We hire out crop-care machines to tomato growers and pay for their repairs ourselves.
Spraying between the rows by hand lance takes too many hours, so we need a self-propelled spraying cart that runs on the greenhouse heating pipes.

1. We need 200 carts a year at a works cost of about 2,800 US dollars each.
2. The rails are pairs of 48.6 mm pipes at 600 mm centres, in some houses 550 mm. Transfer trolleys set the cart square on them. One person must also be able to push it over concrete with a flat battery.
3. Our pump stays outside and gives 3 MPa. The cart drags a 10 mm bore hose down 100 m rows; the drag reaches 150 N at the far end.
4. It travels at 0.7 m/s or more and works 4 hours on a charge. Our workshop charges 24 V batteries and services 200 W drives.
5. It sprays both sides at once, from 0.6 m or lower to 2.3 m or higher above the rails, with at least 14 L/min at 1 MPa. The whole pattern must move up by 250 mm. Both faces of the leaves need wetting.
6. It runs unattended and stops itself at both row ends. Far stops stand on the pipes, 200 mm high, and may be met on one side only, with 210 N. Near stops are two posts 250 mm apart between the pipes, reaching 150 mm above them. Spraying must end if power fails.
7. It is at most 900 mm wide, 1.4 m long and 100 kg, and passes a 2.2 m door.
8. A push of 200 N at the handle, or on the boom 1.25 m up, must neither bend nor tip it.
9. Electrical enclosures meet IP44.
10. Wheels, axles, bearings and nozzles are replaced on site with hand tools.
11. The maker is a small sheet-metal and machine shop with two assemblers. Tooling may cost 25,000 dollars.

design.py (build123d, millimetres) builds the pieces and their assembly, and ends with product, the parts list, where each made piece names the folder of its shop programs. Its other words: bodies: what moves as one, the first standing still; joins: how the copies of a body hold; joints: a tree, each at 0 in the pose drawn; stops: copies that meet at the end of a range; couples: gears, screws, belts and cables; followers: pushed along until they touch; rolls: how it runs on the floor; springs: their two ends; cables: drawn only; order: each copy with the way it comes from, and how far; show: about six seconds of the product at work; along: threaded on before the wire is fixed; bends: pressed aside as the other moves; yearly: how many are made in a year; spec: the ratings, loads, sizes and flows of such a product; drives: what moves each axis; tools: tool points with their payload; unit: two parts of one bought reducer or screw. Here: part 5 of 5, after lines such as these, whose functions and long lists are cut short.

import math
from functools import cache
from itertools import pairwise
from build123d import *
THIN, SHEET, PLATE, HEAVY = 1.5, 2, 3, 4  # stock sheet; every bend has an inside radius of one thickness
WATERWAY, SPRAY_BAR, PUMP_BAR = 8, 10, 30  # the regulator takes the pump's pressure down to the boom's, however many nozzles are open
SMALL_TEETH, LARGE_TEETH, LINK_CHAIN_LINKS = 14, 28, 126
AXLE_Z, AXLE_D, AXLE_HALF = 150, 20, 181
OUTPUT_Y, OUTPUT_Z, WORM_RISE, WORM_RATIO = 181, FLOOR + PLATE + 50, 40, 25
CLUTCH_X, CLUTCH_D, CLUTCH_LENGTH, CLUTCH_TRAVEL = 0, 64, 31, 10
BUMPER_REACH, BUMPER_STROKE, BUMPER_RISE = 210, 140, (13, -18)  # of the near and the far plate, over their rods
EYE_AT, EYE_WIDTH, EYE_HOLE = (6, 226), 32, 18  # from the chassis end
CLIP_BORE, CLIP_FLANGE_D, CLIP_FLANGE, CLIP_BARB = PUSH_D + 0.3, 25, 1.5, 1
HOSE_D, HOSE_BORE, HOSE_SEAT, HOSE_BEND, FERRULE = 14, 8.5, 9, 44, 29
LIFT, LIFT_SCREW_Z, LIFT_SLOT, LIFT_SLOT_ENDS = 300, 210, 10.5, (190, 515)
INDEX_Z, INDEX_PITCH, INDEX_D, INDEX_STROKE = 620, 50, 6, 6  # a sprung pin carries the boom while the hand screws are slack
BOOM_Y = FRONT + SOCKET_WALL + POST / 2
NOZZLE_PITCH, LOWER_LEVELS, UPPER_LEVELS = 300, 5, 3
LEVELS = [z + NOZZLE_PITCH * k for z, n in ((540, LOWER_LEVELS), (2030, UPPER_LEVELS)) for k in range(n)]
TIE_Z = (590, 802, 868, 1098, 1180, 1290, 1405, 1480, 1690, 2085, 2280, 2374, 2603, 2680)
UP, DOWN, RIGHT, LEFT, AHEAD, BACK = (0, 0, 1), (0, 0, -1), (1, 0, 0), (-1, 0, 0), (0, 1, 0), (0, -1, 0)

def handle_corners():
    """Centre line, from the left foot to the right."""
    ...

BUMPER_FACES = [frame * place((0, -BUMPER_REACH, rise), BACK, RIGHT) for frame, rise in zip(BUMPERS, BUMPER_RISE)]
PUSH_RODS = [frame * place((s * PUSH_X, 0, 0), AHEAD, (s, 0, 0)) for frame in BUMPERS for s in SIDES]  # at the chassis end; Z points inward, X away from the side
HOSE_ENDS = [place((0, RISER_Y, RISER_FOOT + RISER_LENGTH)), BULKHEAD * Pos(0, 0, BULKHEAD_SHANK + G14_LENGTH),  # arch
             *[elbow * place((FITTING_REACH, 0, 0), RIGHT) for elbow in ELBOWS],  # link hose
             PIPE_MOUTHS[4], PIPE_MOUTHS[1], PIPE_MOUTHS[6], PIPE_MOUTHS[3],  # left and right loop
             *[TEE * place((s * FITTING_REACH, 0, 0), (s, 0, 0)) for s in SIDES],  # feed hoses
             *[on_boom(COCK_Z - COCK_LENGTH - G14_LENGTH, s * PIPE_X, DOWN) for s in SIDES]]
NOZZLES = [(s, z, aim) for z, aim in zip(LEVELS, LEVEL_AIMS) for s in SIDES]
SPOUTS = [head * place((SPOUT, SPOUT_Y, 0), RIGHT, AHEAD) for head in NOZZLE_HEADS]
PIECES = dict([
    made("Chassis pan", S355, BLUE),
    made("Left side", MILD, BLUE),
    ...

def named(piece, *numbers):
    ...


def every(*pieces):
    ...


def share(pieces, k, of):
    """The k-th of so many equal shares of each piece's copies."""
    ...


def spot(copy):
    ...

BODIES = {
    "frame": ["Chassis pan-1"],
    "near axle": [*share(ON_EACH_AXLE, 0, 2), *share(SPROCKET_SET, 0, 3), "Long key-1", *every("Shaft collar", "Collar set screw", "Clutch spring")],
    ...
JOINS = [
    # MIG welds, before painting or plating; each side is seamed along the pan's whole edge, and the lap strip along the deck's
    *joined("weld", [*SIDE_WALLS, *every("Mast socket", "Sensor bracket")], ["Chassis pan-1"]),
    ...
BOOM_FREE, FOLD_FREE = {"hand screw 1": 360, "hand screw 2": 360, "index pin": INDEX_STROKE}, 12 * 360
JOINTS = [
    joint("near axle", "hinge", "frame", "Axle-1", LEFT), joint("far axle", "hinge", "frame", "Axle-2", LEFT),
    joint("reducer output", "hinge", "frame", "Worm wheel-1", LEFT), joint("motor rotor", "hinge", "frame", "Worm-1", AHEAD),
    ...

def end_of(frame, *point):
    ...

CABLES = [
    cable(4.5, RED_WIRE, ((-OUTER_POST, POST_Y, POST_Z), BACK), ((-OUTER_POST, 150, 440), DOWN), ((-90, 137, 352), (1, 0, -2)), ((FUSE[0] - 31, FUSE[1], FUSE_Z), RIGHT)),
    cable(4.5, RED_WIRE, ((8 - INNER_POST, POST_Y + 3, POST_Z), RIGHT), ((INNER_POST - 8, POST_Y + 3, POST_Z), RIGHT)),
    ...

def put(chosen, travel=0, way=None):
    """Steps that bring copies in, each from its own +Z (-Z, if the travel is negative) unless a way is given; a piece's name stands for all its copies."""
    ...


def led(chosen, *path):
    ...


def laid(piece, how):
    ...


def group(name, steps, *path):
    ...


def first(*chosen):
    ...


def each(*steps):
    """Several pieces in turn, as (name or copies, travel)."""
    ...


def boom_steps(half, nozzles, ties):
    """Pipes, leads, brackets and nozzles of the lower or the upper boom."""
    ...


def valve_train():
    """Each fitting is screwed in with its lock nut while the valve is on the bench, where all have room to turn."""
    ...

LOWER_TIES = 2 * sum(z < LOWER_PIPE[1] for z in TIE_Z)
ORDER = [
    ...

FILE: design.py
    # deck, valve and electrics
    *group("deck", [*first("Deck-1"), *put(every("Deck ear", "Lap strip"), 15, DOWN),
                    *each(("Battery stop", 40), ("Strap nut", 10), ("Deck nut", 10), ("Cover nut", 10), ([*named("Small gland", 1, 2), "Large gland-1"], 15),
                          ([*named("Small gland nut", 1, 2), "Large gland nut-1"], 40), (every("Loom socket", "Motor socket", "Charge socket"), 40), ("Socket nut", 40)),
                    *put(every("Isolator", "Isolator key"), -50), *put("Panel nut", 40),
                    *each((named("Battery pad", 1, 2, 3, 4), 10), ("Lead clip", 15), ("Cover pad", 10), ("Deck grommet", 15), ("Motor controller", 40), ("Contactor", 40), ("Terminal strip", 40),
                          ("Fuse holder", 40), ("Part screw", 60), ("Bulkhead", -50), ("Harness socket", 40), ("Ear nut", 45), (["Hose end-2", "Hose end-3"], 20))],
           (0, 0, 75), (0, 80, 0), (0, 0, 450)),
    *led(["Loom plug-1"], (0, 0, -15), (-80, 0, 0)), *led(["Motor plug-1"], (0, 0, -15), (80, 0, 0)), *each(("Deck screw", 60), ("Hood gasket", 80), (share(["Gasket spacer"], 1, 2), 80)),
    *group("drive hood", [*first("Drive hood-1"), *put("Hood side", 80)], (0, 0, 90)), *each(("Hood screw", 90), (["Battery-1"], 200), (["Battery-2"], 200)),
    *group("battery strap", [*first("Battery strap-1"), *put("Strap pad", -20), *put(named("Battery pad", 5, 6), 10)], (0, 0, 200)), *put("Strap bolt", 200),
    *each(("Lid gasket", 40), ("Lid spacer", 40)),
    *group("valve", [*first("Front lid-1"),
                     *group("valve train", [*first("Valve body-1", "Valve ball-1"), *valve_train(), *put(named("Hose end", 4, 9, 10), 20)], (0, 0, 30)),
                     *put("Valve screw", 20)], (0, 0, 350)),
    *put("Lid screw", 40), *laid("Arch hose", "threaded"), *laid("Link hose", "threaded"),
    # console
    *group("console", [*first("Console box-1"), *put("Console side", 100),
                       *group("console foot", [*first("Console foot-1"), *put("Foot nut", 10)], (0, 0, -30)), *put("Switch panel", 30, (0, -1, 1)),
                       *put(every("Stop button", "Stop cap"), 60), *put(every("Start button", "Start cap"), 60), *put("Button nut", 100), *put("Toggle", -100), *put("Toggle nut", 25),
                       *led(["Speed pot-1"], (0, 0, -22), (0, 70, 0)), *each(("Pot nut", 20), ("Speed knob", 20), ("Harness gland", 15)), *led(["Harness gland nut-1"], (0, 0, 10), (0, 60, 0)),
                       *put("Console gasket", 20), *put(share(["Gasket spacer"], 0, 2), 20),
                       *group("console back", [*first("Console back-1"), *each(("Console nut", 60), ("Standoff", -60), ("Console gland", 60), ("Console gland nut", 20)),
                                               *[step for k in range(2) for step in put(share(["Charger", "Charger cap", "Charger switch"], k, 2), 70, AHEAD)],
                                               *each((named("Earth lug", 1, 2), 20), ("Charger bolt", 20), ("Logic board", 20), ("Board screw", 20))], (0, 60, 0)),
                       *put("Console screw", 110)], (0, 240, 190)),
    *each(("Console bolt", 30), ("Harness plug", 20), ("Lead plug", 20)), *laid("Harness tie", "tied"),
    # boom
    *each(("Post buffer", 560), ("Buffer pin", 40)),
    *group("lower boom", [*first("Post-1"), *put("Lift nut", 40, DOWN), *put("Grip plate", 20),
                          *group("lower mast", [*first("Lower mast-1"), *each(("Mast sleeve", 70), ("Sleeve pin", 50)), *put("Hinge cheek", 40, AHEAD)], (0, 0, 200)),
                          *each(("Mast bolt", 50), ("Mast nut", 20)), *put("Mast clip", 40, AHEAD),
                          *boom_steps(0, range(1, 2 * LOWER_LEVELS + 1), range(1, LOWER_TIES + 1)), *each(("Lift grip", 20), ("Grip bolt", 20)),
                          *[step for k in range(2) for step in put(share(["Cock body", "Cock nut", "Cock plug"], k, 2), 20, DOWN)], *put(named("Hose end", 6, 8, 11, 12), 20)], (0, 0, 700)),
    *put("Lift screw", 25), *[step for k in range(2) for step in put(share(["Star knob", "Knob cap"], k, 3), 25)], *put(every("Index body", "Index pin"), 25),
    *group("upper boom", [*first("Upper mast-1"), *put(every("Hinge knuckle", "Fold nut"), 30, AHEAD), *put("Mast rib", 30, AHEAD), *put("Mast plug", 20),
                          *boom_steps(1, range(2 * LOWER_LEVELS + 1, len(NOZZLES) + 1), range(LOWER_TIES + 1, 2 * len(TIE_Z) + 1)),
                          *each(("Flush cap", 20), (named("Hose end", 5, 7), 20))], (0, 100, 0)),
    *each(("Hinge bolt", 60), ("Hinge nut", 20)), *put(share(["Star knob", "Knob cap"], 2, 3), 25),
    *led(["Cover-1"], (0, 0, 40), (0, 25, 0), (0, 15, 60), (0, 0, 350)), *put("Cover screw", 25),
]


def spray_way(inlet, outlet, bore_size, valve=None):
    way = {"of": "water", "bar": SPRAY_BAR, "in": tuple(inlet.position), "out": tuple(outlet.position), "bore": bore_size}
    return {**way, "open": {valve: 0}, "shut": {valve: 90}} if valve else way


CHAIN_RATIO = LARGE_TEETH / SMALL_TEETH

AIMS = [{f"nozzle {n}": to - aim for n, (_, _, aim) in enumerate(NOZZLES, 1)} for to in (35, 10)]

product = {
    "name": "Greenhouse rail spraying cart",
    "yearly": 200,
    "pieces": PIECES,
    "bodies": BODIES,
    "joins": JOINS,
    "joints": JOINTS,
    "stops": [{"joint": "boom", "at": 0, "between": ["Post-1", "Post buffer-1"]}, {"joint": "boom", "at": LIFT, "between": ["Lift screw-1", "Mast socket-1"]},
              {"joint": "upper boom", "at": 0, "between": ["Upper mast-1", "Mast sleeve-1"]}, {"joint": "upper boom", "at": 180, "between": ["Upper mast-1", "Mast clip-1"]},
              *[{"joint": f"{end} bumper", "at": at, "between": [f"{piece}-{n}", f"Clip bearing-{2 * n}"]}
                for n, end in ((1, "near"), (3, "far")) for at, piece in ((0, "Rod collar"), (BUMPER_STROKE, "Stop pin"))]],
    "bends": [["Mast clip-1", "Upper mast-1"]],
    "couples": [{"follows": "reducer output", "drive": "near axle", "ratio": CHAIN_RATIO, "between": ["Small sprocket-3", "Clutch sprocket-1"], "belt": "Drive chain-1"},
                {"follows": "far axle", "drive": "near axle", "ratio": 1, "between": ["Small sprocket-2", "Small sprocket-1"], "belt": "Link chain-1"},
                {"follows": "motor rotor", "drive": "reducer output", "ratio": WORM_RATIO, "between": ["Worm-1", "Worm wheel-1"], "unit": True}],
    "followers": [{"joint": "clutch sleeve", "between": ["Clutch sleeve-1", "Shift disc-1"], "toward": -1}],
    "springs": [{"copy": "Clutch spring-1", "from": ["near axle", tuple(spot("Clutch spring-1").position)], "to": ["clutch sleeve", (CLUTCH_X, 0, AXLE_Z)]},
                *[{"copy": f"Bumper spring-{k + 1}", "from": ["frame", end_of(frame, 0, 0, EYE_AT[0] - CLIP_FLANGE)],
                   "to": [("near bumper", "far bumper")[k // 2], end_of(frame, 0, 0, -BUMPER_REACH)]} for k, frame in enumerate(PUSH_RODS)]],
    "rolls": {"along": AHEAD, "wheels": [["near axle", "Tyre-1"], ["near axle", "Tyre-2"], ["far axle", "Tyre-3"], ["far axle", "Tyre-4"]], "driven_by": "near axle"},
    # 0.64 N m x 25 x 2 at 72% is 23 N m: 177 N on the 260 drums; 60 rpm is 0.82 m/s on the rails.
    # Rolling takes 20 N, and the hose's drag grows to 150 N at the row's end: 96% of that for the last metres out. Out and back the mean is 58 N, or 5.5 A with the coils: 22 of 29 Ah in 4 hours.
    # When an end switch opens, the controller brakes at its peak current; the axle's pulses serve only to hold the speed and to find a stall.
    "drives": [{"joint": "near axle", "by": ["Motor case-1", "Motor rotor-1"], "rated": 23, "peak": 55, "speed": 360, "brake": True},
               {"joint": "valve ball", "by": ["Valve body-1", "Valve ball-1"], "rated": 2, "peak": 3, "speed": 30}],
    "tools": [{"on": "Upper mast-1", "at": (0, BOOM_Y, LEVELS[LOWER_LEVELS - 1]), "payload_kg": 1}],  # the liquid in the boom
    "cables": CABLES,
    "order": ORDER,
    "show": [{"move": BOOM_FREE, "seconds": 0.4}, {"move": {"boom": 4 * INDEX_PITCH, **AIMS[0]}, "seconds": 1},
             {"move": {**dict.fromkeys(BOOM_FREE, 0), "valve ball": 90}, "seconds": 0.4}, {"move": {"near axle": 540}, "seconds": 1.6, "steady": True},
             {"move": {"near axle": 590, "far bumper": 110}, "seconds": 0.3}, {"move": {"near axle": 540, "far bumper": 0, "valve ball": 0, **AIMS[1]}, "seconds": 0.5},
             {"move": {"near axle": 50}, "seconds": 1.5, "steady": True}, {"move": {"near axle": 0, "near bumper": 110, "valve ball": 90}, "seconds": 0.3}],
    "spec": {"grams": 94000,
             "size": [777, None, None], "volts": 24, "watts": 200, "run_hours": 4,
             "ip": 44,  # of the console and the drive hood; the cover is vented and the chassis drained
             "mates": [["Riser-1", "G1/4"], ["Nozzle boss-1", "G1/4"]],
             "loads": [{"on": "Lower mast-1", "newtons": 200, "way": BACK, "at": (0, BOOM_Y, 1250)},  # a hand pushes the cart by its mast
                       {"on": "Feeler-1", "newtons": 210, "way": BACK, "at": end_of(BUMPER_FACES[1], -300, 0, HEAVY + SHEET)},  # half the stall pull
                       {"on": "Inlet swivel-1", "newtons": 150, "way": BACK}, {"on": "Handle-1", "newtons": 200, "way": AHEAD, "at": tuple(handle_corners()[2] + (100, 0, 0))},
                       {"joint": "near axle", "newton_metres": 23}, {"in": "Riser-1", "bar": PUMP_BAR}, *[{"in": f"{end} pipe-1", "bar": SPRAY_BAR} for end in ("Lower", "Upper")]],
             "flows": [spray_way(spot("Inlet swivel-1") * Pos(0, 0, 58), HOSE_ENDS[8] * Pos(0, 0, FERRULE - 3), 7, "valve ball"),
                       *[spray_way(HOSE_ENDS[10 + k] * Pos(0, 0, FERRULE - 3), HOSE_ENDS[5 + 2 * k] * Pos(0, 0, FERRULE - 3), 7, f"cock {k + 1}") for k in range(2)],
                       *[spray_way(HOSE_ENDS[4 + 2 * k] * Pos(0, 0, FERRULE - 3), SPOUTS[k - 2] * Pos(0, 0, 8), 4) for k in range(2)]]},
}
